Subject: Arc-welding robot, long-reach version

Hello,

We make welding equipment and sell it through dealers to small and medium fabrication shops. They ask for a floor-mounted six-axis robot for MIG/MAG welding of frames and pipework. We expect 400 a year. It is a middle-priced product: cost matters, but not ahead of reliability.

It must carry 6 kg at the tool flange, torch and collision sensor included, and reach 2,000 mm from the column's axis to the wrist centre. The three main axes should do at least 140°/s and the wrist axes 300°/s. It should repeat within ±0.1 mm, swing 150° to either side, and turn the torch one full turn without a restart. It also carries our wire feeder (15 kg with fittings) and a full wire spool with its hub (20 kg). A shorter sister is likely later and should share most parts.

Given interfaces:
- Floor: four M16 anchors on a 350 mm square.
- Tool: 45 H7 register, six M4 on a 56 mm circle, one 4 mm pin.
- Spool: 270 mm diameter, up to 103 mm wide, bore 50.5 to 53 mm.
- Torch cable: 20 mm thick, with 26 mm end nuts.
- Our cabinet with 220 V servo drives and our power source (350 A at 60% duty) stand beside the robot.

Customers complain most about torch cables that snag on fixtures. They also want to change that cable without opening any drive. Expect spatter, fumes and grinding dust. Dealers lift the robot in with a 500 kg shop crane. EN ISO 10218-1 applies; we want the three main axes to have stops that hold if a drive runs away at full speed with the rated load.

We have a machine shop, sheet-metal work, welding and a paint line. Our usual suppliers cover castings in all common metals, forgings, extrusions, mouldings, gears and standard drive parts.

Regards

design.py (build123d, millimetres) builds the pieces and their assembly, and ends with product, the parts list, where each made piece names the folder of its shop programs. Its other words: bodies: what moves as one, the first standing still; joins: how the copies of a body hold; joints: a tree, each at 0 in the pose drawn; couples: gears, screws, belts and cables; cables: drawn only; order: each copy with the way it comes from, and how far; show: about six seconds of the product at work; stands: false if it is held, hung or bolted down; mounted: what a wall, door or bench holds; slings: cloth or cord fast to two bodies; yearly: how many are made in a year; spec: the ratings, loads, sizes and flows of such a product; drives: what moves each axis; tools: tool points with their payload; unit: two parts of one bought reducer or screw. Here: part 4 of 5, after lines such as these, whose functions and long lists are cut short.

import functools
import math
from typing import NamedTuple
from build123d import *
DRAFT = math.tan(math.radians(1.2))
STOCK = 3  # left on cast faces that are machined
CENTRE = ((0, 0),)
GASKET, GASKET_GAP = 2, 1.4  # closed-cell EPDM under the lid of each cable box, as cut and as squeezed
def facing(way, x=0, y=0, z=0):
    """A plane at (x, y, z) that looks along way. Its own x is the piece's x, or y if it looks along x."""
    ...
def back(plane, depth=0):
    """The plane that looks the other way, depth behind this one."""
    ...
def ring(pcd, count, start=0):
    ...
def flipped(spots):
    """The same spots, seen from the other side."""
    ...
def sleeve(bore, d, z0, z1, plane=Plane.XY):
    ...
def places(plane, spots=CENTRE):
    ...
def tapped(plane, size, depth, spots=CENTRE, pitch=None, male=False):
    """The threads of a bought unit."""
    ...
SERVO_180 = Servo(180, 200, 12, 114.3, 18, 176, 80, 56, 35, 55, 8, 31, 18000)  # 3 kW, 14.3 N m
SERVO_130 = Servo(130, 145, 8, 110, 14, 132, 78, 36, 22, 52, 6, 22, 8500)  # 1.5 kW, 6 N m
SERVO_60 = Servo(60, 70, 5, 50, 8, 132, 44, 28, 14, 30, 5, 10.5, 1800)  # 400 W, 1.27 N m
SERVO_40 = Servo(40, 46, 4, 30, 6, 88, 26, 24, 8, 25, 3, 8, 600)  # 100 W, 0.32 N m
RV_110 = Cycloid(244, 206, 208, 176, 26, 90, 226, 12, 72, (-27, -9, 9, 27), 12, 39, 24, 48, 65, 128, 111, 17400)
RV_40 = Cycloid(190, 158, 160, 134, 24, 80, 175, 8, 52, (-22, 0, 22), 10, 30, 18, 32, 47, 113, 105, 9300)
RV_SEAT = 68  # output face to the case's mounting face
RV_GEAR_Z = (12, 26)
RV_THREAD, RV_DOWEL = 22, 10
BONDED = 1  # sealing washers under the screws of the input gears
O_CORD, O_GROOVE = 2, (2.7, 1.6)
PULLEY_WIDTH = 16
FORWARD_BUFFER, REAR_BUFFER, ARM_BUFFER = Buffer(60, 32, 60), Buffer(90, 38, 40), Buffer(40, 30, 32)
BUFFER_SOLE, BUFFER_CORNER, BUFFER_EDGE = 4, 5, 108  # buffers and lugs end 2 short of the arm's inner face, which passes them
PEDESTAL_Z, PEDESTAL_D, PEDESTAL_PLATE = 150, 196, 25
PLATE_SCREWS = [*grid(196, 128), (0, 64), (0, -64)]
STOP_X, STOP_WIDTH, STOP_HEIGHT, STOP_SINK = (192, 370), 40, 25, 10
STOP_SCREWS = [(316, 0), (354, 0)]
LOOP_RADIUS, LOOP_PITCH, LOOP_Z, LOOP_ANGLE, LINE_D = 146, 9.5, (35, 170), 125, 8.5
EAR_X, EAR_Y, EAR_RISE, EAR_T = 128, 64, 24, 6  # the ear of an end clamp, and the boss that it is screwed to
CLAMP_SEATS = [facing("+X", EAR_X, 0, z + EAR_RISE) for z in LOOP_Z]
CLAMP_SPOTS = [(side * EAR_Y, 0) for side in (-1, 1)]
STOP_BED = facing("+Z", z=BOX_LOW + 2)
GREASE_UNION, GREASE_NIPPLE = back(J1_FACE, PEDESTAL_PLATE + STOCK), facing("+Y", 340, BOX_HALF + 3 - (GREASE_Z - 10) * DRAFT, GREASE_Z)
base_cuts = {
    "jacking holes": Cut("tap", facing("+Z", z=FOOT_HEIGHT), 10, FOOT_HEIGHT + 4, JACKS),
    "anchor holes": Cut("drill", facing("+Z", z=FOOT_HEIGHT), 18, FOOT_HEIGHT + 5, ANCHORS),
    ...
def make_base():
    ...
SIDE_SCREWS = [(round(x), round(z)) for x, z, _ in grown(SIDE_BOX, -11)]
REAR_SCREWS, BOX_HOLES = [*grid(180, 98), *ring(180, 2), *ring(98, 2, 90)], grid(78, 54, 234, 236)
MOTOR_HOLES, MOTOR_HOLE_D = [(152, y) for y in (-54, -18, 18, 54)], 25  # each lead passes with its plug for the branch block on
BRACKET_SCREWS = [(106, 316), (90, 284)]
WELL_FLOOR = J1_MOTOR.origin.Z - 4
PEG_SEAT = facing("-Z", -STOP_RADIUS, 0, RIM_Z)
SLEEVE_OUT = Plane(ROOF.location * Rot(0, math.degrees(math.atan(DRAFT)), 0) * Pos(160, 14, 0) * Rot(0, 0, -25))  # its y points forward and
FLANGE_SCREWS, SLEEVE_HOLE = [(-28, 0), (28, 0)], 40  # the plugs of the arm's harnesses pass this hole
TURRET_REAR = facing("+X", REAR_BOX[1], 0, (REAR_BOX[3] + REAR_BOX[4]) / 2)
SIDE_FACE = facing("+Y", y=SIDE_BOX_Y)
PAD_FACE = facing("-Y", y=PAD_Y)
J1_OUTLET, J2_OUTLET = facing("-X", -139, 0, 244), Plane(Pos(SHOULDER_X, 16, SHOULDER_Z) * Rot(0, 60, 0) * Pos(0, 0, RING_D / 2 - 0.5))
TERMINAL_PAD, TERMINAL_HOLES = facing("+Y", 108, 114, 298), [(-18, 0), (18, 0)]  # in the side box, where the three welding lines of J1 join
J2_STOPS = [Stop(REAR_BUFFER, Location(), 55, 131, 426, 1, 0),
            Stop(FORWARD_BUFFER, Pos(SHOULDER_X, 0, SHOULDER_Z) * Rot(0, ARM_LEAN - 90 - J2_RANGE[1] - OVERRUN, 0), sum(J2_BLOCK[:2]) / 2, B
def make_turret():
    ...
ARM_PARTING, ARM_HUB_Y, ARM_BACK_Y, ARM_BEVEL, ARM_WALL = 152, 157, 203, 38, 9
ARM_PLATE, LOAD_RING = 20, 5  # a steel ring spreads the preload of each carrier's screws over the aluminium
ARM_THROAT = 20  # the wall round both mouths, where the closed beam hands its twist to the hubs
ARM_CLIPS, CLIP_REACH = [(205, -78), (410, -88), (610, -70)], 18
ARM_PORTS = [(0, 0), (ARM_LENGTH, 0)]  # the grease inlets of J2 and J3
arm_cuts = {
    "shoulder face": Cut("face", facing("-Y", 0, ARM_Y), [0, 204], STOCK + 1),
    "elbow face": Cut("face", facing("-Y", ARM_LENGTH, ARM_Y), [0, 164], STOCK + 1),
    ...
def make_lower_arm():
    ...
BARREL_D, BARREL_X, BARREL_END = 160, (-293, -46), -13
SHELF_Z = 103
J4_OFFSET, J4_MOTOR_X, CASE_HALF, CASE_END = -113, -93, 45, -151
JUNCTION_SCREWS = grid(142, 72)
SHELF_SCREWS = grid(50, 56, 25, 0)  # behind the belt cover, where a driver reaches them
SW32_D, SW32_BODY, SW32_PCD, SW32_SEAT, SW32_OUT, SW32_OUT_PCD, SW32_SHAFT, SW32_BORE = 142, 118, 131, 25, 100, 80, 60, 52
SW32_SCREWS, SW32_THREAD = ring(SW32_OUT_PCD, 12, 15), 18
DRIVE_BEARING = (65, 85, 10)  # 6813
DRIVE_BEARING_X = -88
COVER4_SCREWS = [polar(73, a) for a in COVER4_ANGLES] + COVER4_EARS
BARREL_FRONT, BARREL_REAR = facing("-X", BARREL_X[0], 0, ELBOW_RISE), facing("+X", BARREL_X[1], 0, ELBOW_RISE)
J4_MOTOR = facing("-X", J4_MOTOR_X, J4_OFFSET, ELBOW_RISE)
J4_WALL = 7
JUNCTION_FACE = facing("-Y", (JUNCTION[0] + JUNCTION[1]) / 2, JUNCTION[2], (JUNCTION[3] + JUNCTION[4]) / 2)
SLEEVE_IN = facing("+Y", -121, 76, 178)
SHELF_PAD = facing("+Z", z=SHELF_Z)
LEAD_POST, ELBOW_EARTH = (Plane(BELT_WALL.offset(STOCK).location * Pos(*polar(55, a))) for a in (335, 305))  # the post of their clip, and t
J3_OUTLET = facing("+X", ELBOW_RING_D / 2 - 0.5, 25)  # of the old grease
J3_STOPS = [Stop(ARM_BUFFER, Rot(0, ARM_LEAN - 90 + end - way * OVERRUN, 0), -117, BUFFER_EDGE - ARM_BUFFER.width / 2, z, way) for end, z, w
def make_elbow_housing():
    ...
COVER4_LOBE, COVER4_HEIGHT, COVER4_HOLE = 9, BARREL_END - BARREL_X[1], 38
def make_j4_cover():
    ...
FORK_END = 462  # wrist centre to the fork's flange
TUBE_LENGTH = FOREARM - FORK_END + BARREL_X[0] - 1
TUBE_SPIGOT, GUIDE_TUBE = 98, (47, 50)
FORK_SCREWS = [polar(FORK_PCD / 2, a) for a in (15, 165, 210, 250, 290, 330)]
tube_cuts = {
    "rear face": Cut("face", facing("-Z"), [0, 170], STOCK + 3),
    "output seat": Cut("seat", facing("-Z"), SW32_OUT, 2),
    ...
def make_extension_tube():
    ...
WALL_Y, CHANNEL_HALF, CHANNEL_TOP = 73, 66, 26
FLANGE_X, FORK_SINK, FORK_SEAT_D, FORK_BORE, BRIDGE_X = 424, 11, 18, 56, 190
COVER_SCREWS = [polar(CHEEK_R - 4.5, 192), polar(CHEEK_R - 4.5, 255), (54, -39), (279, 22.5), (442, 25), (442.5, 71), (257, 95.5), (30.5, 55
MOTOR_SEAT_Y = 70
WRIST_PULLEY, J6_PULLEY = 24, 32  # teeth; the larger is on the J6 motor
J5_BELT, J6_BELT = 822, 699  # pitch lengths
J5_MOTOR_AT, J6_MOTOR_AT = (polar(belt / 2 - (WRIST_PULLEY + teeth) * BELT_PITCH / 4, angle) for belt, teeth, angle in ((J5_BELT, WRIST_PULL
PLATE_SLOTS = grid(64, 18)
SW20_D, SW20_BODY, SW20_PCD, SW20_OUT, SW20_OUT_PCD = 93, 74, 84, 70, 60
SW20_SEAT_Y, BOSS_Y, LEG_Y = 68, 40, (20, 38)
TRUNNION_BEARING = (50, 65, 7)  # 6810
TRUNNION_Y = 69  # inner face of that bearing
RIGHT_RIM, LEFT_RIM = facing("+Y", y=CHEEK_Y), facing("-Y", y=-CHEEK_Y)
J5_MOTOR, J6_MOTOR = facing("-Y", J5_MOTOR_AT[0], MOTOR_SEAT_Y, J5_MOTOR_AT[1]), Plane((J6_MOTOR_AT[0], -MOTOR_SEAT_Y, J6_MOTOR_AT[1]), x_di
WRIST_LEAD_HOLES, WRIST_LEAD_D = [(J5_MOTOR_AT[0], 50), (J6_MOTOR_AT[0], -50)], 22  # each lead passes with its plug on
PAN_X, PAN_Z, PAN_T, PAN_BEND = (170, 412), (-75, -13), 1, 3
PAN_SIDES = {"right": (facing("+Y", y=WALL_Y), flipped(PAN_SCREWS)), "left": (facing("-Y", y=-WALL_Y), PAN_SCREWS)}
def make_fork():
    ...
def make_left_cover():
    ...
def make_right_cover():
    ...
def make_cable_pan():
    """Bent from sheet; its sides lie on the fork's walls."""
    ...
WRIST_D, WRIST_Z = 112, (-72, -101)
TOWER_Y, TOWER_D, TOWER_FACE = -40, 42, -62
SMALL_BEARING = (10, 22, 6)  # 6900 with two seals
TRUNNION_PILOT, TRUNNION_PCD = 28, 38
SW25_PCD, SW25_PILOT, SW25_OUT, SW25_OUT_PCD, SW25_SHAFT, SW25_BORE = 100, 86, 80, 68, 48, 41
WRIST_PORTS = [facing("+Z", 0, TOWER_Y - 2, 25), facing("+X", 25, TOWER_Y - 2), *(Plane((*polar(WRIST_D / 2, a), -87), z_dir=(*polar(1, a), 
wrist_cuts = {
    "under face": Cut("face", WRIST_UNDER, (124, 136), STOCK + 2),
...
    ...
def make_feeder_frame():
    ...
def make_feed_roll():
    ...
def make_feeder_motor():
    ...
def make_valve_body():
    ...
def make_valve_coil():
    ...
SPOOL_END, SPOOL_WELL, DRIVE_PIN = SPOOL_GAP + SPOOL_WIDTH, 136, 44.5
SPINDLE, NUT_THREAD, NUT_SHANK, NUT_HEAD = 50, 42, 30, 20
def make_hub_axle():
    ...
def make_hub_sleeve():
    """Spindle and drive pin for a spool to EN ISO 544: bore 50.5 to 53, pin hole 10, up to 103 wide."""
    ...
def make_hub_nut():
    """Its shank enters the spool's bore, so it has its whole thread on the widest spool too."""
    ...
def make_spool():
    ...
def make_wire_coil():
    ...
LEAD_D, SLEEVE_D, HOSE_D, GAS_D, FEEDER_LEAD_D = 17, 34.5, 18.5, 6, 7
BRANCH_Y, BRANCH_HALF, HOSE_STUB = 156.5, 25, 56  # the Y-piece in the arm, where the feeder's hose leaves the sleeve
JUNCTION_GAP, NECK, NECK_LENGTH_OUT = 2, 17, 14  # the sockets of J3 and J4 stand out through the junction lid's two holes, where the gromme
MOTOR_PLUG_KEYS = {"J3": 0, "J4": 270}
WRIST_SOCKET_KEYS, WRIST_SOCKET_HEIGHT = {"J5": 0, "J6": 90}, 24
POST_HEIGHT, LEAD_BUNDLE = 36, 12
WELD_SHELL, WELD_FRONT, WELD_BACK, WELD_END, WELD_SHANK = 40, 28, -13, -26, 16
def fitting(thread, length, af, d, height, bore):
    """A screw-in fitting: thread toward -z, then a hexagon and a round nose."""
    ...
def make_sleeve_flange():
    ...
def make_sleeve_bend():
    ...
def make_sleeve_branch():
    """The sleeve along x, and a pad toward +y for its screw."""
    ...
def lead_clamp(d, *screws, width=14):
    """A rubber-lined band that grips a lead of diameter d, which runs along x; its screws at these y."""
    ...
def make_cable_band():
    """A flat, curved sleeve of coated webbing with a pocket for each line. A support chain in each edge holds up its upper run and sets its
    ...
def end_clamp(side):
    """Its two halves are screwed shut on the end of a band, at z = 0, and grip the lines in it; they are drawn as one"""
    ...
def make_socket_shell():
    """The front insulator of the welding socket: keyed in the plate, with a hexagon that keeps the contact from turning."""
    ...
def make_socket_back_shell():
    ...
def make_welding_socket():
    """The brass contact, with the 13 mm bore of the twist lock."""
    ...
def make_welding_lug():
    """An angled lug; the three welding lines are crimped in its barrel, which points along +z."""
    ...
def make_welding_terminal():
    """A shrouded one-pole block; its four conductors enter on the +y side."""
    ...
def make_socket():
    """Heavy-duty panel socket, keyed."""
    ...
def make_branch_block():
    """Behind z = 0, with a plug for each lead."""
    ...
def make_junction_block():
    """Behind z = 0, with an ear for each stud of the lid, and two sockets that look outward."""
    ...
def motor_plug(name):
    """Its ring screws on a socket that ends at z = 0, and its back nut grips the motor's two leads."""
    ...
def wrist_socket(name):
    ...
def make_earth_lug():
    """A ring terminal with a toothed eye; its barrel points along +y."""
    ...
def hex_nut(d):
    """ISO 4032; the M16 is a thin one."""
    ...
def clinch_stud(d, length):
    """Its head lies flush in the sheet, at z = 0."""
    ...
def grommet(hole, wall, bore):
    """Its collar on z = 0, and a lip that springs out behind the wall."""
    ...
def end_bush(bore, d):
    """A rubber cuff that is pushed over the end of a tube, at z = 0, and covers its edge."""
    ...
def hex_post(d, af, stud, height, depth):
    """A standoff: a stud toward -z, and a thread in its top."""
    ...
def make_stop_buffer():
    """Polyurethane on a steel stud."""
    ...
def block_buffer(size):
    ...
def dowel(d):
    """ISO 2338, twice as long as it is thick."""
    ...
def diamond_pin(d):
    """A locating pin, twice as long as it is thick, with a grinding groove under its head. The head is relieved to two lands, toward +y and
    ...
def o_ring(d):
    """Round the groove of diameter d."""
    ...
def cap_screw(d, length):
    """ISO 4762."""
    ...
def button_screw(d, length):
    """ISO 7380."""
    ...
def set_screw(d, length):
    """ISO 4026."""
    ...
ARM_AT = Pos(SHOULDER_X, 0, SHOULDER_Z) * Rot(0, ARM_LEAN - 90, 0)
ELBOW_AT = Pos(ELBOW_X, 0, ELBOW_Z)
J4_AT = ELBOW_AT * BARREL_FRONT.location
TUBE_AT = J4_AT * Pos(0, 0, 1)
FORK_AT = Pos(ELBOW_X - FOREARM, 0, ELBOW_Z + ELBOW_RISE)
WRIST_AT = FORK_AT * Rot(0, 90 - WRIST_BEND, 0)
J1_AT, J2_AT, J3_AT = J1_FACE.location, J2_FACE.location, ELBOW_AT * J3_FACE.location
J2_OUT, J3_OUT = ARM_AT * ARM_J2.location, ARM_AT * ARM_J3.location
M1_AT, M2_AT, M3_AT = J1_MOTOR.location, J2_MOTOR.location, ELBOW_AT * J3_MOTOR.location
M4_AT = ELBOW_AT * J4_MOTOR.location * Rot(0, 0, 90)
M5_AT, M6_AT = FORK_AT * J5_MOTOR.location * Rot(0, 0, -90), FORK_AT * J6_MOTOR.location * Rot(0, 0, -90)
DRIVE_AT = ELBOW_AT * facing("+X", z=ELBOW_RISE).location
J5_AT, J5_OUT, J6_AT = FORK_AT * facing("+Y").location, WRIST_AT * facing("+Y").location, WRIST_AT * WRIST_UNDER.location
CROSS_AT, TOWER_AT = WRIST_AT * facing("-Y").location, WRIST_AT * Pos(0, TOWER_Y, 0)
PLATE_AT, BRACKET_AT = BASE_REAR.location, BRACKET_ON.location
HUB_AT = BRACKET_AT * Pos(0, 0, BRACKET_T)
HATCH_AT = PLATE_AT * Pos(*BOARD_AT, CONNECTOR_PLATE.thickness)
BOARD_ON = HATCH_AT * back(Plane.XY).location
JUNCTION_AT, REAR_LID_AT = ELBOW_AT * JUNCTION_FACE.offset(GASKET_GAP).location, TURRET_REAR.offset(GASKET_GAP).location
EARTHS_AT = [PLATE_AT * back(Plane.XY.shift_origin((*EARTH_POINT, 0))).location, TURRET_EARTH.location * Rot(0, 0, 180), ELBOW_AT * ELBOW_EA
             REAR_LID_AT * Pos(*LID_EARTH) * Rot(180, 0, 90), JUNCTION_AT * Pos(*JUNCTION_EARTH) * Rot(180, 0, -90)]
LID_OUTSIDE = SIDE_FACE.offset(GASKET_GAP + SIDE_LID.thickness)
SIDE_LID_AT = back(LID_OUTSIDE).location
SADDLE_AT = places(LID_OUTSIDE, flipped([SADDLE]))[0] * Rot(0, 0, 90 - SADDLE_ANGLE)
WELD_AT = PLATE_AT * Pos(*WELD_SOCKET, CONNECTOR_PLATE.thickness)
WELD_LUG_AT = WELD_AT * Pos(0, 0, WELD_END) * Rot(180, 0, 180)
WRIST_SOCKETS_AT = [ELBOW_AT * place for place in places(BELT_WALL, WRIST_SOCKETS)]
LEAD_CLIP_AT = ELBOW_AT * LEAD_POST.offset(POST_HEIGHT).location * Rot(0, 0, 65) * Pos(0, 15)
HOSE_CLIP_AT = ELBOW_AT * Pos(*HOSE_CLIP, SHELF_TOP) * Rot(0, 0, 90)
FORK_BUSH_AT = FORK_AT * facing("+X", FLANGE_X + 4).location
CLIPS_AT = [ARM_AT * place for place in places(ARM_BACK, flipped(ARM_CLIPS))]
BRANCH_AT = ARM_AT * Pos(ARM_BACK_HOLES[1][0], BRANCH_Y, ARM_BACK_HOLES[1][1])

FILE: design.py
POSTS_AT = [HUB_AT * Rot(0, 0, a - OUTLET_ANGLE) * Pos(POST_RADIUS, 0) for a in POST_ANGLES]
FLIP = Rot(180, 0, 0)
PULLEY_MID = PULLEY_Y + PULLEY_WIDTH / 2
BANDS_AT = [Pos(0, 0, sum(LOOP_Z)) * FLIP, Location()]
BUFFERS_AT = [stop.seat.location for stop in J2_STOPS] + [ELBOW_AT * stop.seat.location for stop in J3_STOPS]
BUFFERS = ["Rear shoulder buffer-1", "Forward shoulder buffer-1", "Arm buffer-1", "Arm buffer-2"]
OUTLETS_AT = [J1_OUTLET.location, J2_OUTLET.location, ELBOW_AT * J3_OUTLET.location]
WRIST_PORTS_AT = [WRIST_AT * port.offset(-0.5).location for port in WRIST_PORTS]
SENSOR_SCREWS_AT = [WRIST_AT * plane.offset(-1).location for plane in SENSOR_SET_SCREWS]


def on(at, z, spots=CENTRE, down=False):
    """Places at the spots, z above a frame; down turns them over."""
    return [at * Pos(x, y, z) * (FLIP if down else Pos()) for x, y in spots]


def dowel_at(at, seat):
    return at * places(seat.on.offset(-seat.depth), seat.spots)[0]


if __name__ == "__main__":
    motor = {m: [build(m) for build in (servo_housing, servo_winding, servo_brake, servo_encoder, servo_rotor)] for m in (SERVO_180, SERVO_130, SERVO_60, SERVO_40)}
    large_motors, wrist_motors = (M1_AT, M2_AT), (M5_AT, M6_AT)
    case_110, carrier_110, input_110, crank_110, disc_110 = rv_case(RV_110), rv_carrier(RV_110, SERVO_180), rv_input(RV_110, SERVO_180), rv_crank(RV_110), rv_disc(RV_110)
    crank_40, disc_40 = rv_crank(RV_40), rv_disc(RV_40)
    drive_inner, drive_outer = bearing_rings(DRIVE_BEARING)
    thin_inner, thin_outer = bearing_rings(TRUNNION_BEARING)
    small_inner, small_outer = bearing_rings(SMALL_BEARING)
    drive_bearing, thin_bearing = DRIVE_AT * Pos(0, 0, DRIVE_BEARING_X - DRIVE_BEARING[2]), CROSS_AT * Pos(0, 0, TRUNNION_Y)
    small_bearings = [*(TOWER_AT * Pos(0, 0, z) for z in TOWER_BEARINGS), *(CROSS_AT * Pos(0, 0, z) for z in (TRUNNION_Z[0], TRUNNION_Z[1] - SMALL_BEARING[2]))]
    pulleys = [J5_AT * Pos(0, 0, PULLEY_Y), CROSS_AT * Pos(0, 0, PULLEY_Y) * Rot(0, 0, MITRE_PHASE), *(at * FLIP * Pos(0, 0, PULLEY_Y - MOTOR_SEAT_Y) for at in wrist_motors)]
    mitres = [TOWER_AT * FLIP, CROSS_AT * Pos(0, 0, -TOWER_Y)]
    plates = [FORK_AT * back(plane).location for plane in (J5_MOTOR, J6_MOTOR)]
    covers = [FORK_AT * LEFT_RIM.location, FORK_AT * RIGHT_RIM.location]
    driven_pulley, mitre, plate, post = wrist_pulley(1), make_mitre_gear(), make_motor_plate(), make_guard_post()
    socket, standoff, grease_plug, clip = make_socket(), hex_post(3, 5.5, 4, STANDOFF, 7), set_screw(10, 10), lead_clamp(LEAD_D, -CLIP_REACH)
    stop_buffer, arm_buffer, band = make_stop_buffer(), block_buffer(ARM_BUFFER), make_cable_band()
    fork_seats, gasket_z = on(TUBE_AT, TUBE_LENGTH + FORK_END - FLANGE_X - FORK_SINK, flipped(FORK_SCREWS)), (GASKET_GAP - GASKET) / 2
    rolls = on(ELBOW_AT * FEEDER_FLOOR.location, 0, FEED_ROLLS)
    well_holes = [Pos(x, y, WELL_FLOOR + (abs(y) + 15) * DRAFT) for x, y in MOTOR_HOLES]
    sleeve_flanges = [SLEEVE_OUT.location, ELBOW_AT * SLEEVE_IN.location]
    assembly = Compound(children=[
        make_base(),  # Base-1
        make_turret(),  # Turret-1
        ARM_AT * make_lower_arm(),  # Lower arm-1
        ELBOW_AT * make_elbow_housing(),  # Elbow housing-1
        ELBOW_AT * BARREL_REAR.location * make_j4_cover(),  # J4 belt cover-1
        TUBE_AT * make_extension_tube(),  # Extension tube-1
        FORK_AT * make_fork(),  # Fork-1
        covers[0] * make_left_cover(),  # Left cover-1
        covers[1] * make_right_cover(),  # Right cover-1
        FORK_AT * make_cable_pan(),  # Cable pan-1
        *[place * button_screw(4, 8) for plane, spots in PAN_SIDES.values() for place in on(FORK_AT * plane.location, PAN_T, spots)],  # Cable pan screw
        WRIST_AT * make_wrist_body(),  # Wrist body-1
        *[at * motor[SERVO_180][0] for at in large_motors],  # Motor 180 housing
        *[at * motor[SERVO_180][1] for at in large_motors],  # Motor 180 stator
        *[at * motor[SERVO_180][2] for at in large_motors],  # Motor 180 brake
        *[at * motor[SERVO_180][3] for at in large_motors],  # Motor 180 encoder
        *[at * motor[SERVO_180][4] for at in large_motors],  # Motor 180 rotor
        M3_AT * motor[SERVO_130][0],  # Motor 130 housing-1
        M3_AT * motor[SERVO_130][1],  # Motor 130 stator-1
        M3_AT * motor[SERVO_130][2],  # Motor 130 brake-1
        M3_AT * motor[SERVO_130][3],  # Motor 130 encoder-1
        M3_AT * motor[SERVO_130][4],  # Motor 130 rotor-1
        M4_AT * motor[SERVO_60][0],  # Motor 60 housing-1
        M4_AT * motor[SERVO_60][1],  # Motor 60 stator-1
        M4_AT * motor[SERVO_60][2],  # Motor 60 brake-1
        M4_AT * motor[SERVO_60][3],  # Motor 60 encoder-1
        M4_AT * motor[SERVO_60][4],  # Motor 60 rotor-1
        *[at * motor[SERVO_40][0] for at in wrist_motors],  # Motor 40 housing
        *[at * motor[SERVO_40][1] for at in wrist_motors],  # Motor 40 stator
        *[at * motor[SERVO_40][2] for at in wrist_motors],  # Motor 40 brake
        *[at * motor[SERVO_40][3] for at in wrist_motors],  # Motor 40 encoder
        *[at * motor[SERVO_40][4] for at in wrist_motors],  # Motor 40 rotor
        *[at * case_110 for at in (J1_AT, J2_AT)],  # RV110 case
        *[at * rv_bearing(RV_110, 0) for at in (J1_AT, J2_AT)],  # RV110 output bearing
        *[at * rv_bearing(RV_110, 1) for at in (J1_AT, J2_AT)],  # RV110 rear bearing
        *[at * carrier_110 for at in (J1_AT, J2_OUT)],  # RV110 carrier
        *[place * crank_110 for at in (J1_AT, J2_OUT) for place in on(at, 0, ring(2 * RV_110.crank, 3))],  # RV110 crank
        *[at * Pos(0, 0, z) * disc_110 for at in (J1_AT, J2_OUT) for z, _ in RV_DISCS],  # RV110 cycloid disc
        *[at * input_110 for at in (J1_AT, J2_AT)],  # RV110 input gear
        J3_AT * rv_case(RV_40),  # RV40 case-1
        J3_AT * rv_bearing(RV_40, 0),  # RV40 output bearing-1
        J3_AT * rv_bearing(RV_40, 1),  # RV40 rear bearing-1
        J3_OUT * rv_carrier(RV_40, SERVO_130),  # RV40 carrier-1
        *[place * crank_40 for place in on(J3_OUT, 0, ring(2 * RV_40.crank, 3))],  # RV40 crank
        *[J3_OUT * Pos(0, 0, z) * disc_40 for z, _ in RV_DISCS],  # RV40 cycloid disc
        J3_AT * rv_input(RV_40, SERVO_130),  # RV40 input gear-1
        *[at * Pos(0, 0, RV_110.length + 0.1) * lip_seal(RV_110.hub, RV_110.seal) for at in (J1_AT, J2_AT)],  # Shaft seal 48
        J3_AT * Pos(0, 0, RV_40.length + 0.1) * lip_seal(RV_40.hub, RV_40.seal),  # Shaft seal 32-1
        *[at * Pos(0, 0, 0.8) * o_ring(RV_110.carrier - 9) for at in (J1_AT, J2_AT)],  # O-ring 165
        *[at * Pos(0, 0, RV_110.length - 0.75) * o_ring(RV_110.pilot - 9) for at in (J1_AT, J2_AT)],  # O-ring 197
        J3_AT * Pos(0, 0, 0.8) * o_ring(RV_40.carrier - 9),  # O-ring 123-1
        J3_AT * Pos(0, 0, RV_40.length - 0.75) * o_ring(RV_40.pilot - 9),  # O-ring 149-1
        *[at * grease_plug for at in (*OUTLETS_AT, *on(J2_OUT, -ARM_PLATE - STOCK, ARM_PORTS, True))],  # Grease plug
        GREASE_UNION.location * fitting(10, 10, 14, 10, 18, 4),  # Grease union-1
        GREASE_NIPPLE.location * fitting(10, 20, 14, 6.5, 14, 2),  # Grease nipple-1
        *[dowel_at(at, seat) * diamond_pin(RV_DOWEL) for at, seat in ((Pos(), base_cuts["carrier dowel"]), (ARM_AT, arm_cuts["shoulder dowel"]), (ARM_AT, arm_cuts["elbow dowel"]))],  # Carrier dowel
        J2_OUT * Pos(0, 0, -ARM_PLATE - LOAD_RING) * make_j2_load_ring(),  # J2 load ring-1
        J3_OUT * Pos(0, 0, -ARM_PLATE - LOAD_RING) * make_j3_load_ring(),  # J3 load ring-1
        *[place * cap_screw(12, 45) for at in (J1_AT, J2_AT) for place in on(at, RV_SEAT - RV_110.flange, RV_110.case_bolts, True)],  # RV110 case screw
        *[place * cap_screw(12, 45) for at, z in ((J1_AT, PEDESTAL_PLATE), (J2_OUT, ARM_PLATE + LOAD_RING)) for place in on(at, -z, RV_110.out_bolts, True)],  # RV110 carrier screw
        *[place * cap_screw(12, 35) for at in large_motors for place in on(at, SERVO_180.flange, SERVO_180.bolts)],  # Motor 180 screw
        *[at * Pos(0, 0, RV_GEAR_Z[0]) * FLIP * sleeve(8.7, 14, 0, BONDED) for at in (J1_AT, J2_AT)],  # Bonded seal M8
        *[at * Pos(0, 0, RV_GEAR_Z[0] - BONDED) * FLIP * cap_screw(8, 80) for at in (J1_AT, J2_AT)],  # RV110 gear screw
        *[place * cap_screw(8, 40) for place in on(J3_AT, RV_SEAT - RV_40.flange, RV_40.case_bolts, True)],  # RV40 case screw
        *[place * cap_screw(10, 45) for place in on(J3_OUT, -ARM_PLATE - LOAD_RING, RV_40.out_bolts, True)],  # RV40 carrier screw
        *[place * cap_screw(8, 30) for place in on(M3_AT, SERVO_130.flange, SERVO_130.bolts)],  # Motor 130 screw
        J3_AT * Pos(0, 0, RV_GEAR_Z[0]) * FLIP * sleeve(6.7, 10, 0, BONDED),  # Bonded seal M6-1
        J3_AT * Pos(0, 0, RV_GEAR_Z[0] - BONDED) * FLIP * cap_screw(6, 60),  # RV40 gear screw-1
        J4_AT * make_sw32_case(),  # J4 unit case-1
        J4_AT * make_sw32_output(),  # J4 flexspline-1
        J4_AT * make_sw32_wave(),  # J4 wave generator-1
        DRIVE_AT * make_drive_tube(),  # Drive tube-1
        TUBE_AT * make_j4_load_ring(),  # J4 load ring-1
        TUBE_AT * Pos(0, 0, GUIDE_END - GUIDE_LENGTH) * make_guide_tube(),  # Guide tube-1
        *[at * end_bush(*GUIDE_TUBE) for at in (*on(TUBE_AT, GUIDE_END), *on(TUBE_AT, GUIDE_END - GUIDE_LENGTH, down=True))],  # Tube bush
        FORK_AT * facing("+X", TORCH_TUBE_X).location * make_torch_tube(),  # Torch tube-1
        FORK_BUSH_AT * make_fork_bush(),  # Fork bush-1
        drive_bearing * drive_inner,  # Bearing 6813 inner-1
        drive_bearing * drive_outer,  # Bearing 6813 outer-1
        thin_bearing * thin_inner,  # Bearing 6810 inner-1
        thin_bearing * thin_outer,  # Bearing 6810 outer-1
        DRIVE_AT * Pos(0, 0, J4_BELT_X - PULLEY_WIDTH / 2) * make_j4_pulley(),  # J4 pulley-1
        M4_AT * FLIP * Pos(0, 0, J4_BELT_X - PULLEY_WIDTH / 2 - J4_MOTOR_X) * make_j4_motor_pulley(),  # J4 motor pulley-1
        DRIVE_AT * Pos(0, 0, J4_BELT_X) * belt(J4_PULLEYS[1], J4_PULLEYS[0], (J4_OFFSET, 0)),  # J4 belt-1
        ELBOW_AT * back(J4_MOTOR, J4_WALL).location * make_nut_plate(),  # Nut plate-1
        *[place * cap_screw(5, 25) for place in on(J4_AT, SW32_FLANGE - SW32_SEAT, ring(SW32_PCD, 12, 15))],  # J4 unit screw
        *[DRIVE_AT * drive_tube_cuts[name].on.offset(-0.5).location * set_screw(5, 6) for name in ("set screw", "second set screw")],  # Drive tube screw
        *[place * cap_screw(3, 25) for place in on(DRIVE_AT, J4_BELT_X + PULLEY_WIDTH / 2, DRIVE_SCREWS)],  # J4 pulley screw
        *[place * cap_screw(5, 20) for place in on(M4_AT, SERVO_60.flange, SERVO_60.bolts)],  # Motor 60 screw
        DRIVE_AT * Pos(J4_OFFSET, 0, J4_BELT_X + PULLEY_WIDTH / 2 + 4) * cap_screw(5, 12),  # Motor 60 pulley screw-1
        *[place * cap_screw(4, 12) for place in on(DRIVE_AT, BARREL_X[1] + 5, COVER4_SCREWS)],  # J4 cover screw
        *[place * cap_screw(6, 35) for place in on(TUBE_AT, J4_RING_TOP, SW32_SCREWS)],  # Tube screw
        *[dowel_at(TUBE_AT, tube_cuts[name]) * dowel(6) for name in ("output dowel", "fork dowel")],  # Tube dowel
        *[at * make_fork_washer() for at in fork_seats],  # Fork washer
        *[at * Pos(0, 0, FORK_WASHER_TOP) * cap_screw(8, 45) for at in fork_seats],  # Fork screw
        J5_AT * make_sw20_case(),  # J5 unit case-1
        J5_OUT * make_sw20_output(),  # J5 flexspline-1
        J5_AT * make_sw20_wave(),  # J5 wave generator-1
        *[place * cap_screw(4, 14) for place in on(J5_AT, SW20_SEAT_Y + SW20_FLANGE, ring(SW20_PCD, 8, 22.5))],  # J5 unit screw
        *[place * cap_screw(3, 50) for place in on(J5_OUT, SW20_SEAT_Y + SW20_FLANGE, ring(SW20_OUT_PCD, 12, 15))],  # J5 output screw
        *[at * dowel(4) for at in (dowel_at(WRIST_AT, wrist_cuts["J5 output dowel"]), dowel_at(WRIST_AT, tool_flange_cuts["output dowel"]), *on(WRIST_AT * TOOL_FACE.location, -4, [TOOL_DOWEL]))],  # Wrist dowel
        *[at * plate for at in plates],  # Motor plate
        *[place * cap_screw(4, 12) for at in plates for place in on(at, MOTOR_PLATE.thickness, PLATE_SLOTS)],  # Motor plate screw
        *[place * cap_screw(4, 10) for at in wrist_motors for place in on(at, SERVO_40.flange, SERVO_40.bolts)],  # Motor 40 screw
        *[at * driven_pulley for at in pulleys[:2]],  # Driven pulley
        pulleys[2] * wrist_pulley(2),  # Motor pulley-1
        pulleys[3] * wrist_pulley(2, J6_PULLEY),  # J6 motor pulley-1
        *[at * Pos(0, 0, PULLEY_WIDTH) * button_screw(3, 8) for at in pulleys],  # Wrist pulley screw
        FORK_AT * facing("-Y", y=PULLEY_MID).location * belt(WRIST_PULLEY, WRIST_PULLEY, J5_MOTOR_AT),  # J5 belt-1
        FORK_AT * facing("-Y", y=-PULLEY_MID).location * belt(WRIST_PULLEY, J6_PULLEY, J6_MOTOR_AT),  # J6 belt-1
        *[place * cap_screw(4, 12) for at, spots in zip(covers, (COVER_SCREWS, flipped(COVER_SCREWS))) for place in on(at, 4, spots)],  # Cover screw
        CROSS_AT * make_trunnion(),  # Trunnion-1
        *[place * cap_screw(4, 20) for place in on(CROSS_AT, TRUNNION_Z[1] - 4.5, ring(TRUNNION_PCD, 3, 90))],  # Trunnion screw
        CROSS_AT * Rot(0, 0, MITRE_PHASE) * make_cross_shaft(),  # Cross shaft-1
        TOWER_AT * Rot(0, 0, PINION_PHASE) * make_pinion_shaft(),  # Pinion shaft-1
        TOWER_AT * make_pinion_cartridge(),  # Pinion cartridge-1
        WRIST_AT * wrist_cuts["cartridge screw"].on.location * set_screw(5, 10),  # Cartridge screw-1
        *[at * set_screw(8, 8) for at in WRIST_PORTS_AT],  # Wrist grease plug
        *[at * small_inner for at in small_bearings],  # Bearing 6900 inner
        *[at * small_outer for at in small_bearings],  # Bearing 6900 outer
        *[at * Rot(0, 0, phase) * mitre for at, phase in zip(mitres, (-PINION_PHASE, MITRE_PHASE))],  # Mitre gear
        *[at * Pos(0, 0, MITRE_NOSE) * FLIP * button_screw(3, 8) for at in mitres],  # Mitre gear screw
        WRIST_AT * make_j6_gear(),  # J6 gear-1
        J6_AT * make_sw25_case(),  # J6 unit case-1
        J6_AT * make_sw25_output(),  # J6 flexspline-1
        J6_AT * make_sw25_wave(),  # J6 wave generator-1
        *[place * cap_screw(4, 25) for place in on(J6_AT, SW25_HEIGHT - SW25_SINK, ring(SW25_PCD, 6))],  # J6 unit screw
        WRIST_AT * make_wrist_liner(),  # Wrist liner-1
        WRIST_AT * make_tool_flange(),  # Tool flange-1
        WRIST_AT * facing("-Z", z=OUTPUT_Z).location * lip_seal(LINER_D, LINER_SEAL, LINER_SEAL_WIDTH),  # Shaft seal 40-1
        *[place * cap_screw(4, 16) for place in on(WRIST_AT * TOOL_FACE.location, -4.5, ring(SW25_OUT_PCD, 6, 30))],  # Flange screw
        WRIST_AT * make_sensor_plate(),  # Sensor plate-1
        *[place * cap_screw(4, 14) for place in on(WRIST_AT * TOOL_FACE.location, 6, ring(TOOL_PCD, 6))],  # Sensor screw
        WRIST_AT * make_sensor_housing(),  # Sensor housing-1
        *[at * set_screw(4, 5) for at in SENSOR_SCREWS_AT],  # Sensor set screw
        WRIST_AT * make_sensor_stem(),  # Sensor stem-1
        WRIST_AT * make_sensor_spring(),  # Sensor spring-1
        WRIST_AT * make_sensor_switch(),  # Sensor switch-1
        WRIST_AT * make_torch_neck(),  # Torch neck-1
        WRIST_AT * make_torch_collar(),  # Torch collar-1
        WRIST_AT * COLLAR_SCREW.location * cap_screw(4, 10),  # Collar screw-1
        WRIST_AT * make_gas_nozzle(),  # Gas nozzle-1
        WRIST_AT * make_contact_tip(),  # Contact tip-1
        ELBOW_AT * SHELF_PAD.location * make_feeder_shelf(),  # Feeder shelf-1
        *[place * cap_screw(8, 20) for place in on(ELBOW_AT, SHELF_TOP, SHELF_SCREWS)],  # Shelf screw
        ELBOW_AT * make_feeder_foot(),  # Feeder foot-1
        ELBOW_AT * make_feeder_frame(),  # Feeder frame-1
        ELBOW_AT * make_feeder_motor(),  # Feeder motor-1
        rolls[0] * make_feed_roll(),  # Outlet feed roll-1
        rolls[1] * make_feed_roll(),  # Inlet feed roll-1
        *[place * cap_screw(6, 35) for place in on(ELBOW_AT * FEEDER_FLOOR.location, 0, GEARBOX_SCREWS)],  # Feeder gearbox screw
        *[place * cap_screw(6, 20) for place in on(ELBOW_AT, SHELF_TOP + FOOT_SINK, FOOT_SCREWS, True)],  # Feeder foot screw
        *[place * make_foot_cap() for place in on(ELBOW_AT, SHELF_TOP + 0.5, FOOT_SCREWS)],  # Insulating cap
        *[place * cap_screw(6, 20) for place in on(ELBOW_AT, SHELF_Z, FEEDER_SCREWS, True)],  # Feeder screw
        ELBOW_AT * Pos(*VALVE_AT, SHELF_TOP) * make_valve_body(),  # Gas valve body-1
        ELBOW_AT * Pos(*VALVE_AT, SHELF_TOP) * make_valve_coil(),  # Gas valve coil-1
        *[place * cap_screw(4, 10) for place in on(ELBOW_AT, SHELF_TOP + 3, VALVE_SCREWS)],  # Valve screw
        ELBOW_AT * JUNCTION_FACE.offset(gasket_z).location * make_junction_gasket(),  # Junction gasket-1
        JUNCTION_AT * make_junction_lid(),  # Junction lid-1
        *[place * clinch_stud(4, 12) for place in on(JUNCTION_AT, JUNCTION_LID.thickness, JUNCTION_STUDS, True)],  # Junction stud
        JUNCTION_AT * make_junction_block(),  # Junction block-1
        *[place * hex_nut(4) for place in on(JUNCTION_AT, -4, JUNCTION_STUDS, True)],  # Junction nut
        *[place * button_screw(4, 10) for place in on(JUNCTION_AT, JUNCTION_LID.thickness, JUNCTION_SCREWS)],  # Junction screw
        JUNCTION_AT * Pos(*JUNCTION_HOLES[1], NECK_LENGTH_OUT) * motor_plug("J3"),  # J3 plug-1
        JUNCTION_AT * Pos(*JUNCTION_HOLES[0], NECK_LENGTH_OUT) * motor_plug("J4"),  # J4 plug-1
        sleeve_flanges[0] * make_sleeve_bend(),  # Sleeve bend-1
        sleeve_flanges[1] * make_sleeve_flange(),  # Sleeve flange-1
        *[place * cap_screw(5, 12) for at in sleeve_flanges for place in on(at, 5, FLANGE_SCREWS)],  # Sleeve flange screw
        BRANCH_AT * make_sleeve_branch(),  # Sleeve branch-1
        BRANCH_AT * facing("+Y", y=ARM_BACK_Y - BRANCH_Y).location * button_screw(5, 25),  # Sleeve branch screw-1
        *[at * band for at in BANDS_AT],  # Cable band
        *[Pos(0, 0, z) * end_clamp(-1) for z in LOOP_Z],  # Power clamp
        *[Pos(0, 0, z) * end_clamp(1) for z in LOOP_Z],  # Signal clamp
        *[place * cap_screw(8, 16) for seat in CLAMP_SEATS for place in places(seat.offset(EAR_T), CLAMP_SPOTS)],  # Clamp screw
        TERMINAL_PAD.location * make_welding_terminal(),  # Welding terminal-1
        *[place * cap_screw(5, 16) for place in places(TERMINAL_PAD.offset(6), TERMINAL_HOLES)],  # Terminal screw
        *[at * clip for at in CLIPS_AT],  # Cable clip
        SADDLE_AT * lead_clamp(LEAD_D, -SADDLE_REACH, SADDLE_REACH),  # Saddle clamp-1
        HOSE_CLIP_AT * lead_clamp(HOSE_D, -CLIP_REACH),  # Hose clip-1
        ELBOW_AT * LEAD_POST.location * hex_post(5, 8, 8, POST_HEIGHT, 10),  # Clip post-1
        LEAD_CLIP_AT * lead_clamp(LEAD_BUNDLE, -15, width=10),  # Wrist lead clip-1
        *[place * button_screw(5, 8) for place in (*(at * Pos(0, -CLIP_REACH, 2) for at in CLIPS_AT), *places(LID_OUTSIDE.offset(2), flipped(SADDLE_SCREWS)), HOSE_CLIP_AT * Pos(0, -CLIP_REACH, 2), LEAD_CLIP_AT * Pos(0, -15, 2))],  # Clip screw
        back(SIDE_FACE.offset(GASKET_GAP - gasket_z)).location * make_side_gasket(),  # Side gasket-1
        SIDE_LID_AT * make_side_lid(),  # Side lid-1
        *[place * button_screw(5, 16) for place in places(LID_OUTSIDE, flipped(SIDE_SCREWS))],  # Side lid screw
        places(LID_OUTSIDE, flipped([LEAD_GLAND]))[0] * fitting(25, 8, 33, 30, 20, LEAD_D + 0.2),  # Lead gland-1
        *[at * grommet(MOTOR_HOLE_D, 10.5, 11) for at in well_holes[::3]],  # Power grommet
        *[at * grommet(MOTOR_HOLE_D, 10.5, 7) for at in well_holes[1:3]],  # Encoder grommet

        *[at * grommet(WRIST_LEAD_D, 7.4, 6) for at in on(FORK_AT * facing("-Z", z=CHANNEL_TOP - 1.2).location, 0, WRIST_LEAD_HOLES)],  # Wrist lead grommet
        *[at * grommet(20, JUNCTION_LID.thickness, NECK - 0.8) for at in on(JUNCTION_AT, JUNCTION_LID.thickness, JUNCTION_HOLES)],  # Junction grommet
        DRIVE_AT * Pos(0, 0, BARREL_END) * grommet(COVER4_HOLE, 5, TORCH_TUBE[1] + 0.2),  # Torch cable grommet-1
        TURRET_REAR.offset(gasket_z).location * make_rear_gasket(),  # Rear gasket-1
        REAR_LID_AT * make_rear_lid(),  # Rear lid-1
        REAR_LID_AT * make_branch_block(),  # Branch block-1
        *[place * button_screw(4, 10) for place in on(REAR_LID_AT, REAR_LID.thickness, BRANCH_SCREWS)],  # Branch block screw
        *[place * button_screw(4, 12) for place in on(REAR_LID_AT, REAR_LID.thickness, REAR_SCREWS)],  # Rear lid screw
        PEG_SEAT.location * make_stop_peg(),  # Stop peg-1
        STOP_BED.location * make_stop_block(),  # Stop block-1
        *[place * cap_screw(8, 30) for place in places(STOP_BED.offset(STOP_HEIGHT - STOP_SINK), STOP_SCREWS)],  # Stop screw
        *[STOP_BED.location * side.location * stop_buffer for side in STOP_BUFFERS],  # Stop buffer
        BUFFERS_AT[0] * block_buffer(REAR_BUFFER),  # Rear shoulder buffer-1
        BUFFERS_AT[1] * block_buffer(FORWARD_BUFFER),  # Forward shoulder buffer-1
        *[at * arm_buffer for at in BUFFERS_AT[2:]],  # Arm buffer
        *[place * cap_screw(6, 16) for at, stop in zip(BUFFERS_AT, J2_STOPS + J3_STOPS) for place in on(at, BUFFER_SOLE, stop.buffer.screws)],  # Buffer screw
        PLATE_AT * make_connector_plate(),  # Connector plate-1
        *[place * cap_screw(5, 12) for place in on(PLATE_AT, CONNECTOR_PLATE.thickness, PLATE_SCREWS)],  # Connector plate screw
        *[place * socket for place in on(PLATE_AT, CONNECTOR_PLATE.thickness, SOCKETS)],  # Harness socket
        *[place * button_screw(4, 8) for at in on(PLATE_AT, CONNECTOR_PLATE.thickness, SOCKETS) for place in on(at, 4, SOCKET_SCREWS)],  # Socket screw
        WELD_AT * make_socket_shell(),  # Socket shell-1
        WELD_AT * make_welding_socket(),  # Welding socket-1
        WELD_AT * make_socket_back_shell(),  # Socket back shell-1
        WELD_AT * Pos(0, 0, WELD_BACK) * FLIP * hex_nut(WELD_SHANK),  # Socket nut-1
        WELD_LUG_AT * make_welding_lug(),  # Welding lug-1
        WELD_LUG_AT * Pos(0, 0, 3) * cap_screw(8, 16),  # Lug screw-1
        PLATE_AT * Pos(*GAS_INLET, CONNECTOR_PLATE.thickness) * fitting(10, 16, 14, 9, 22, 5),  # Gas inlet-1
        *[at * make_earth_lug() for at in EARTHS_AT],  # Earth lug
        *[at * Pos(0, 0, 1) * sleeve(5.3, 10, 0, 1) for at in EARTHS_AT],  # Earth washer
        *[at * Pos(0, 0, 2) * sleeve(5.3, 10, 0, 1) for at in EARTHS_AT],  # Earth lock washer
        *[at * Pos(0, 0, 3) * cap_screw(5, 8) for at in EARTHS_AT[:3]],  # Earth screw
        REAR_LID_AT * Pos(*LID_EARTH, REAR_LID.thickness) * button_screw(5, 12),  # Lid earth screw-1
        EARTHS_AT[4] * Pos(0, 0, -JUNCTION_LID.thickness) * clinch_stud(5, 12),  # Earth stud-1
        *[at * Pos(0, 0, 3) * hex_nut(5) for at in EARTHS_AT[3:]],  # Earth nut
        WRIST_SOCKETS_AT[0] * wrist_socket("J5"),  # Wrist socket-1
        WRIST_SOCKETS_AT[1] * wrist_socket("J6"),  # Second wrist socket-1
        HATCH_AT * make_battery_hatch(),  # Battery hatch-1
        *[place * button_screw(4, 8) for place in on(HATCH_AT, BATTERY_HATCH.thickness, HATCH_SCREWS)],  # Hatch screw
        *[place * standoff for place in on(BOARD_ON, 0, BOARD_HOLES)],  # Standoff
        BOARD_ON * Pos(0, 0, STANDOFF) * make_battery_board(),  # Battery board-1
        *[place * button_screw(3, 6) for place in on(BOARD_ON, STANDOFF + BOARD_SIZE[2], BOARD_HOLES)],  # Board screw
        BRACKET_AT * make_spool_bracket(),  # Spool bracket-1
        *[place * cap_screw(8, 20) for place in places(PAD_FACE.offset(BRACKET_T), BRACKET_SCREWS)],  # Bracket screw
        BRACKET_AT * OUTLET.location * fitting(12, 8, 22, 20, 30, 6),  # Conduit coupling-1
        *[at * post for at in POSTS_AT],  # Guard post
        *[at * Pos(0, 0, -BRACKET_T) * FLIP * cap_screw(6, 20) for at in POSTS_AT],  # Post screw
        HUB_AT * Rot(0, 0, GUARD_ARC[0] - OUTLET_ANGLE) * Pos(0, 0, GUARD_Z) * make_spool_guard(),  # Spool guard-1
        *[at * facing("+X", GUARD_D / 2 - POST_RADIUS, 0, GUARD_SCREW_Z).location * button_screw(4, 12) for at in POSTS_AT],  # Guard screw
        HUB_AT * make_hub_axle(),  # Hub axle-1
        HUB_AT * make_hub_sleeve(),  # Hub sleeve-1
        BRACKET_AT * FLIP * cap_screw(12, 30),  # Hub screw-1
        HUB_AT * make_spool(),  # Spool-1
        HUB_AT * make_wire_coil(),  # Wire coil-1
        HUB_AT * make_hub_nut(),  # Hub nut-1
    ])

# ================================================================ product
ORANGE, BLACK, DARK = "#f8601c paint", "#26262a paint", "blackened steel"
STEEL, ALLOY, CAST_ALU, BAR_ALU = "mild steel S235", "alloy steel 42CrMo4", "aluminium A356", "aluminium 6061-T6"
# Before they are machined, the A356 castings are heat-treated to T6 and the iron ones stress-relieved; their steps leave that out
MADE = {
    "Base": ("cast iron", BLACK), "Turret": ("ductile iron", ORANGE), "Lower arm": (CAST_ALU, ORANGE), "Elbow housing": (CAST_ALU, ORANGE),
    "J4 belt cover": (CAST_ALU, ORANGE), "Extension tube": (CAST_ALU, ORANGE), "Fork": (CAST_ALU, ORANGE), "Left cover": (CAST_ALU, ORANGE),
    "Right cover": (CAST_ALU, ORANGE), "Wrist body": (CAST_ALU, ORANGE), "Drive tube": (BAR_ALU, "aluminium"), "Guide tube": ("stainless steel 304", "stainless steel"),
    "Trunnion": ("steel C45", DARK), "Cross shaft": (ALLOY, "steel"), "Pinion shaft": (ALLOY, "steel"), "J6 gear": (ALLOY, "steel"),
    "Pinion cartridge": ("steel C45", "steel"), "Wrist liner": ("steel C45", DARK), "Tool flange": ("steel C45", DARK), "Stop peg": ("steel C45", ORANGE),
    "Stop block": (STEEL, DARK), "Connector plate": (STEEL, BLACK), "Side lid": (STEEL, ORANGE), "Rear lid": (STEEL, ORANGE), "Junction lid": (STEEL, ORANGE),
    "Motor plate": (STEEL, "zinc steel"), "Nut plate": (STEEL, "zinc steel"), "Feeder shelf": (STEEL, BLACK), "Spool bracket": (STEEL, BLACK),
    "Guard post": (BAR_ALU, BLACK), "Spool guard": ("PC", "clear"), "Battery board": ("FR4", "green"),
    "Battery hatch": (STEEL, BLACK), "J2 load ring": ("steel C45", ORANGE), "J3 load ring": ("steel C45", ORANGE), "J4 load ring": ("steel C45", DARK), "Fork washer": ("steel C45", DARK),
    "Cable pan": (STEEL, ORANGE), "Torch tube": ("phenolic laminate", "brown plastic"), "Fork bush": ("rubber EPDM", "black rubber"), **{f"{box} gasket": ("foam", "black rubber") for box in ("Side", "Rear", "Junction")},
}
# Screws are set with thread locker, the grease plugs with thread sealant, and the machined faces of covers, carriers, wrist and tool flange with liquid gasket, round each hole.
SCREWS = {
    "RV110 case screw": "ISO4762 M12x45", "RV110 carrier screw": "ISO4762 M12x45", "Motor 180 screw": "ISO4762 M12x35", "RV110 gear screw": "ISO4762 M8x80",
    "RV40 case screw": "ISO4762 M8x40", "RV40 carrier screw": "ISO4762 M10x45", "Motor 130 screw": "ISO4762 M8x30", "RV40 gear screw": "ISO4762 M6x60",
    "J4 unit screw": "ISO4762 M5x25", "Drive tube screw": "ISO4026 M5x6", "J4 pulley screw": "ISO4762 M3x25", "Motor 60 screw": "ISO4762 M5x20",
    "Motor 60 pulley screw": "ISO4762 M5x12", "J4 cover screw": "ISO4762 M4x12", "Tube screw": "ISO4762 M6x35", "Fork screw": "ISO4762 M8x45",
    "J5 unit screw": "ISO4762 M4x14", "J5 output screw": "ISO4762 M3x50", "Motor plate screw": "ISO4762 M4x12", "Motor 40 screw": "ISO4762 M4x10",
    "Wrist pulley screw": "ISO7380 M3x8", "Cover screw": "ISO4762 M4x12", "Trunnion screw": "ISO4762 M4x20", "Cartridge screw": "ISO4026 M5x10",
    "Mitre gear screw": "ISO7380 M3x8", "J6 unit screw": "ISO4762 M4x25", "Flange screw": "ISO4762 M4x16", "Sensor screw": "ISO4762 M4x14",
    "Shelf screw": "ISO4762 M8x20", "Feeder screw": "ISO4762 M6x20", "Feeder gearbox screw": "ISO4762 M6x35", "Feeder foot screw": "ISO4762 M6x20", "Valve screw": "ISO4762 M4x10", "Junction screw": "ISO7380 M4x10",
    "Sleeve flange screw": "ISO4762 M5x12", "Clip screw": "ISO7380 M5x8", "Side lid screw": "ISO7380 M5x16", "Rear lid screw": "ISO7380 M4x12",
    "Stop screw": "ISO4762 M8x30", "Connector plate screw": "ISO4762 M5x12", "Socket screw": "ISO7380 M4x8", "Board screw": "ISO7380 M3x6",
    "Bracket screw": "ISO4762 M8x20", "Post screw": "ISO4762 M6x20", "Guard screw": "ISO7380 M4x12", "Hub screw": "ISO4762 M12x30", "Grease plug": "ISO4026 M10x10",
    "Branch block screw": "ISO7380 M4x10", "Earth screw": "ISO4762 M5x8", "Earth washer": "ISO7089 M5", "Lid earth screw": "ISO7380 M5x12", "Earth stud": "STUD M5x12", "Earth nut": "ISO4032 M5",
    "Tube dowel": "ISO2338 6x12", "Wrist dowel": "ISO2338 4x8", "Wrist grease plug": "ISO4026 M8x8", "Sensor set screw": "ISO4026 M4x5", "Collar screw": "ISO4762 M4x10",
    "Junction stud": "STUD M4x12", "Junction nut": "ISO4032 M4", "Sleeve branch screw": "ISO7380 M5x25", "Clamp screw": "ISO4762 M8x16", "Hatch screw": "ISO7380 M4x8",
    "Buffer screw": "ISO4762 M6x16", "Terminal screw": "ISO4762 M5x16", "Lug screw": "ISO4762 M8x16", "Cable pan screw": "ISO7380 M4x8",
}
MOTOR_PARTS = {"housing": (0.44, "black paint"), "stator": (0.28, "copper"), "brake": (0.1, "zinc steel"), "encoder": (0.02, "green plastic"), "rotor": (0.16, "steel")}
MOTORS = {SERVO_180: "3 kW 14.3 N m", SERVO_130: "1.5 kW 6 N m", SERVO_60: "400 W 1.27 N m", SERVO_40: "100 W 0.32 N m"}
RV_PARTS = {"case": (0.36, DARK), "output bearing": (0.045, "steel"), "rear bearing": (0.035, "steel"), "carrier": (0.338, "steel"), "crank": (0.02, "steel"), "cycloid disc": (0.07, "steel"), "input gear": (0.022, "steel")}
REDUCERS = {"RV110": RV_110, "RV40": RV_40}


def unit(name, parts, material="steel"):
    """The parts of one bought unit, each (grams, finish) or (grams, finish, threads)."""
    return {part: {"bought": name, "material": material, "grams": round(grams, 1), "finish": finish, **({"threads": rest[0]} if rest else {})} for part, (grams, finish, *rest) in parts.items()}


def stud(size, length, pitch=None, plane=Plane.XY):
    return tapped(plane, size, length, pitch=pitch, male=True)


pieces = {name: {"folder": name.lower().replace(" ", "_"), "material": material, "finish": finish} for name, (material, finish) in MADE.items()}
pieces |= {name: {"bought": size} for name, size in SCREWS.items()}
for m, rating in MOTORS.items():
    pieces |= unit(f"AC servo motor, {m.side} frame, 220 V {rating}, with 24 V brake and absolute encoder", {f"Motor {m.side} {part}": (share * m.grams, finish) for part, (share, finish) in MOTOR_PARTS.items()})
    pieces[f"Motor {m.side} rotor"]["threads"] = tapped(facing("-Z", z=-m.shaft), m.end_screw, 3 * m.end_screw)
for name, rv in REDUCERS.items():
    pieces |= unit(f"two-stage cycloidal reducer {name}, ratio {rv.ratio}", {f"{name} {part}": (share * rv.grams, finish) for part, (share, finish) in RV_PARTS.items()})
    pieces[f"{name} carrier"]["threads"] = tapped(facing("-Z"), rv.out_screw, RV_THREAD, flipped(rv.out_bolts))
pieces |= unit("large-bore strain wave reducer, size 32, ratio 50", {"J4 unit case": (1700, DARK), "J4 flexspline": (950, "steel", tapped(facing("+Z", z=3), 6, SW32_THREAD, SW32_SCREWS)), "J4 wave generator": (500, "steel")})
pieces |= unit("strain wave reducer, size 20, ratio 80", {"J5 unit case": (330, DARK), "J5 flexspline": (500, "steel"), "J5 wave generator": (200, "steel", tapped(facing("+Z", z=STUB_END), 3, 9))})
pieces |= unit("large-bore strain wave reducer, size 25, ratio 30", {"J6 unit case": (900, DARK), "J6 flexspline": (400, DARK, tapped(facing("+Z", z=WRIST_Z[1] - OUTPUT_Z), 4, 11, ring(SW25_OUT_PCD, 6, 30))), "J6 wave generator": (280, "steel")})
pieces |= unit("ball bearing 6810-2RS, 50 x 65 x 7", {"Bearing 6810 inner": (20, "steel"), "Bearing 6810 outer": (32, DARK)})
pieces |= unit("ball bearing 6813-2RS C3, 65 x 85 x 10", {"Bearing 6813 inner": (50, "steel"), "Bearing 6813 outer": (78, DARK)})
pieces |= {"Bearing 6900 inner": {"bought": "BEARING 6900"}, "Bearing 6900 outer": {"bought": "BEARING 6900"}}
pieces |= {f"O-ring {bore}": {"bought": f"ORING {bore}x{O_CORD}", "material": "rubber NBR"} for bore in (123, 149, 165, 197)}
pieces |= unit("collision sensor with an insulated mount for a through-arm torch, 24 V", {
    "Sensor housing": (420, "aluminium"), "Sensor stem": (420, "aluminium"), "Sensor spring": (90, "steel"), "Sensor switch": (6, "black plastic"), "Torch collar": (45, "brass", tapped(COLLAR_SCREW.offset(-4.6), 4, 7))}, "aluminium")
pieces |= unit("swan-neck MIG torch, 350 A", {"Torch neck": (190, "black plastic"), "Gas nozzle": (55, "nickel"), "Contact tip": (15, "copper")}, "copper")
pieces |= unit("wire feeder on an insulating foot, 24 V 80 W", {"Feeder foot": (350, "black plastic", tapped(facing("-Z", z=SHELF_TOP), 6, 12, flipped(FEEDER_SCREWS))), "Feeder frame": (1300, "aluminium"), "Feeder motor": (2900, "aluminium", tapped(FEEDER_FLOOR.offset(-24), 6, 14, GEARBOX_SCREWS) + tapped(facing("-Z", z=FEEDER_Z), 6, 14, flipped(FOOT_SCREWS))), "Outlet feed roll": (90, "steel"), "Inlet feed roll": (90, "steel")}, "aluminium")
pieces |= unit("gas solenoid valve, 24 V 5 W", {"Gas valve body": (160, "brass"), "Gas valve coil": (70, "black plastic")}, "brass")
pieces |= unit("spool hub with drag brake", {"Hub axle": (700, DARK, tapped(facing("-Z"), 12, 26)), "Hub sleeve": (220, "black plastic", stud(NUT_THREAD, 54, 3, Plane.XY.offset(SPOOL_END + 2)))})
pieces |= unit("spool D270 of 1.2 mm welding wire", {"Spool": (650, "black plastic"), "Wire coil": (13000, "copper")})
for name, material in {"Feeder foot": "PA6-GF30", "Hub sleeve": "PA6", "Spool": "PS", "Torch collar": "brass"}.items():
    pieces[name]["material"] = material
for name, (sold_as, material, *rest) in {
    "Sensor plate": ("adaptor plate for the collision sensor", "aluminium", 130, "aluminium", [thread for plane in SENSOR_SET_SCREWS for thread in tapped(plane, 4, 5)]),
    "Hub nut": ("spool retaining nut", "PA6", 70, "black plastic", tapped(facing("+Z", z=SPOOL_END), NUT_THREAD, NUT_HEAD + NUT_SHANK, pitch=3)),
    "Shaft seal 48": ("rotary shaft seal 48 x 65 x 7", "rubber NBR", 20, "black rubber"),
    "Shaft seal 32": ("rotary shaft seal 32 x 47 x 7", "rubber NBR", 12, "black rubber"),
    "Shaft seal 40": ("rotary shaft seal 40 x 47 x 4", "rubber NBR", 4, "black rubber"),
    "Carrier dowel": ("hardened diamond locating pin 10 x 20, shank m6, head g6", "steel", 10, "steel"),
    "J4 pulley": ("timing pulley HTD 3M, 72 teeth, one flange", "aluminium", 70, "aluminium"),
    "J4 motor pulley": ("timing pulley HTD 3M, 36 teeth", "aluminium", 40, "aluminium"),
    "Motor pulley": ("timing pulley HTD 3M, 24 teeth", "aluminium", 15, "aluminium"),
    "J6 motor pulley": ("timing pulley HTD 3M, 32 teeth", "aluminium", 28, "aluminium"),
    "Driven pulley": ("timing pulley HTD 3M, 24 teeth, one flange", "aluminium", 14, "aluminium"),
    "J4 belt": (f"timing belt HTD {J4_BELT}-3M-9", "rubber CR", 8, "black rubber"),
    "J5 belt": (f"timing belt HTD {J5_BELT}-3M-9", "rubber CR", 19, "black rubber"),
    "J6 belt": (f"timing belt HTD {J6_BELT}-3M-9", "rubber CR", 16, "black rubber"),
    "Mitre gear": ("hardened mitre gear, module 1, 20 teeth", "steel", 10, "steel"),
    "Sleeve flange": ("split conduit flange NW 29", "PA6", 20, "black plastic"),
    "Sleeve bend": ("split angled conduit flange NW 29", "PA6", 35, "black plastic"),
    "Sleeve branch": ("split conduit Y-piece NW 29 - 29 - 14, with a threaded insert", "PA6", 25, "black plastic", tapped(facing("+Y", y=ARM_BACK_Y - ARM_THROAT - BRANCH_Y), 5, 8)),
    "Cable clip": ("rubber-lined P-clip DIN 3016 for a 17 mm cable", "steel", 14, DARK),
    "Saddle clamp": ("rubber-lined saddle clamp for a 17 mm cable", "steel", 20, "zinc steel"),
    "Hose clip": ("rubber-lined P-clip DIN 3016 for an 18 mm conduit", "steel", 15, DARK),
    "Wrist lead clip": ("rubber-lined P-clip DIN 3016, 12 mm", "steel", 7, DARK),
    "Clip post": ("hexagon standoff M5 x 36, male and female", "steel", 13, "zinc steel", stud(5, 8) + tapped(facing("+Z", z=POST_HEIGHT), 5, 10)),
    "Cable band": ("curved flat cable sleeve of coated webbing, 5 pockets, with support chains of radius 68", "fabric", 160, "black plastic"),
    "Power clamp": ("end clamp for a 55 mm flat cable sleeve, left", "aluminium", 35, "aluminium"),
    "Signal clamp": ("end clamp for a 55 mm flat cable sleeve, right", "aluminium", 35, "aluminium"),
    "Welding terminal": ("shrouded one-pole terminal block, 400 A, 70 and 3 x 16 mm2", "PA6", 260, "grey plastic"),
    "Grease union": ("straight union M10 for a 6 mm grease line", "brass", 15, "brass", stud(10, 10)),
    "Grease nipple": ("bulkhead grease nipple M10, with a union for a 6 mm line", "steel", 18, "zinc steel", stud(10, 20)),
    "Insulating cap": ("insulating cap for an 11 mm counterbore", "PP", 0.5, "black plastic"),
    "Lead gland": ("cable gland M25", "PA6", 20, "black plastic", stud(25, 8, 1.5)),
    "Harness socket": ("heavy-duty panel socket, size 10B, modular inserts to 40 A", "aluminium", 190, "grey paint"),
    "Welding socket": ("contact of a 35-70 welding panel socket, 400 A", "brass", 85, "brass", stud(WELD_SHANK, 16, plane=Plane.XY.offset(WELD_END + 16)) + tapped(facing("-Z", z=WELD_END), 8, 16)),
    "Socket shell": ("keyed front insulator of a 35-70 welding panel socket", "PA6-GF30", 35, "black plastic"),
    "Socket back shell": ("rear insulator of a 35-70 welding panel socket", "PA6-GF30", 9, "black plastic"),
    "Socket nut": ("thin nut M16 x 1.5", "brass", 20, "brass", tapped(facing("+Z", z=8), WELD_SHANK, 8)),
    "Welding lug": ("angled compression lug M8 for 50 mm2", "copper", 30, "nickel"),
    "Gas inlet": ("bulkhead hose nipple M10 x 1", "brass", 20, "brass", stud(10, 16, 1)),
    "Conduit coupling": ("wire conduit quick coupling M12, with insulating liner", "brass", 60, "nickel", stud(12, 8)),
    "Standoff": ("hexagon standoff M3 x 10, male and female", "brass", 2, "brass", stud(3, 4) + tapped(facing("+Z", z=STANDOFF), 3, 7)),
    "Branch block": ("potted plug-in terminal block with 13 keyed IP67 plugs, contacts to 20 A", "PA6", 620, "grey plastic", tapped(Plane.XY, 4, 10, BRANCH_SCREWS)),
    "Junction block": ("potted plug-in terminal block with 4 keyed IP67 plugs and 2 sockets, contacts to 20 A", "PA6", 280, "grey plastic", [thread for hole in JUNCTION_HOLES for thread in stud(NECK, 8, 1, Plane((*hole, NECK_LENGTH_OUT)))]),
    **{f"{name} plug": (f"hybrid servo plug M17, IP67, 20 A, keyed at {key}", "zinc", 45, "black plastic", tapped(facing("-Z", z=-8), NECK, 8, pitch=1)) for name, key in MOTOR_PLUG_KEYS.items()},
    "Earth lug": ("ring terminal M5 for 2.5 mm2", "copper", 1.5, "nickel"),
    "Earth lock washer": ("serrated lock washer DIN 6798 A5.3", "steel", 0.3, "zinc steel"),
    "Power grommet": ("split grommet for a 25 mm hole and an 11 mm cable", "rubber NBR", 7, "black rubber"),
    "Encoder grommet": ("split grommet for a 25 mm hole and a 7 mm cable", "rubber NBR", 8, "black rubber"),
    "Junction grommet": ("sealing grommet for a 20 mm hole and a 17 mm socket", "rubber NBR", 1, "black rubber"),
    "Torch cable grommet": ("open grommet for a 38 mm hole", "rubber NBR", 3, "black rubber"),
    "Wrist lead grommet": ("split grommet for a 22 mm hole and a 6 mm cable", "rubber NBR", 5, "black rubber"),
    "Tube bush": ("end cuff for a 50 mm tube", "rubber NBR", 3, "black rubber"),
    **{piece: (f"hybrid servo bulkhead socket M16 x 1.5 with its plug, IP67, 5 A, keyed at {key}", "brass", 35, "nickel", stud(16, 15)) for piece, key in zip(("Wrist socket", "Second wrist socket"), WRIST_SOCKET_KEYS.values())},
    "Bonded seal M8": ("bonded sealing washer 8.7 x 14 x 1", "steel", 0.6, "zinc steel"),
    "Bonded seal M6": ("bonded sealing washer 6.7 x 10 x 1", "steel", 0.3, "zinc steel"),
    "Stop buffer": ("polyurethane buffer 20 x 20 with M5 stud", "steel", 12, "black rubber", stud(5, 8)),
    **{piece: (f"polyurethane block buffer {size.length} x {size.width} x {size.height}, 95 Shore A, on a steel sole", "TPU", grams, "black rubber")
       for piece, size, grams in (("Forward shoulder buffer", FORWARD_BUFFER, 180), ("Rear shoulder buffer", REAR_BUFFER, 245), ("Arm buffer", ARM_BUFFER, 70))},
}.items():
    pieces |= unit(sold_as, {name: rest}, material)


def nos(name, first, last=None):
    """Copies 1 to first, or first to last."""
    return [f"{name}-{k}" for k in (range(first, last + 1) if last else range(1, first + 1))]


def ones(*names, k=1):
    return [f"{name}-{k}" for name in names]


def still(side, k=1):
    """What stands still in a motor."""
    return ones(*(f"Motor {side} {part}" for part in MOTOR_PARTS if part != "rotor"), k=k)


def casing(name, k=1):
    return ones(f"{name} case", f"{name} output bearing", f"{name} rear bearing", k=k)


def carried(name, k=1):
    return [f"{name} carrier-{k}", *nos(f"{name} crank", 3 * k - 2, 3 * k), *nos(f"{name} cycloid disc", 2 * k - 1, 2 * k)]
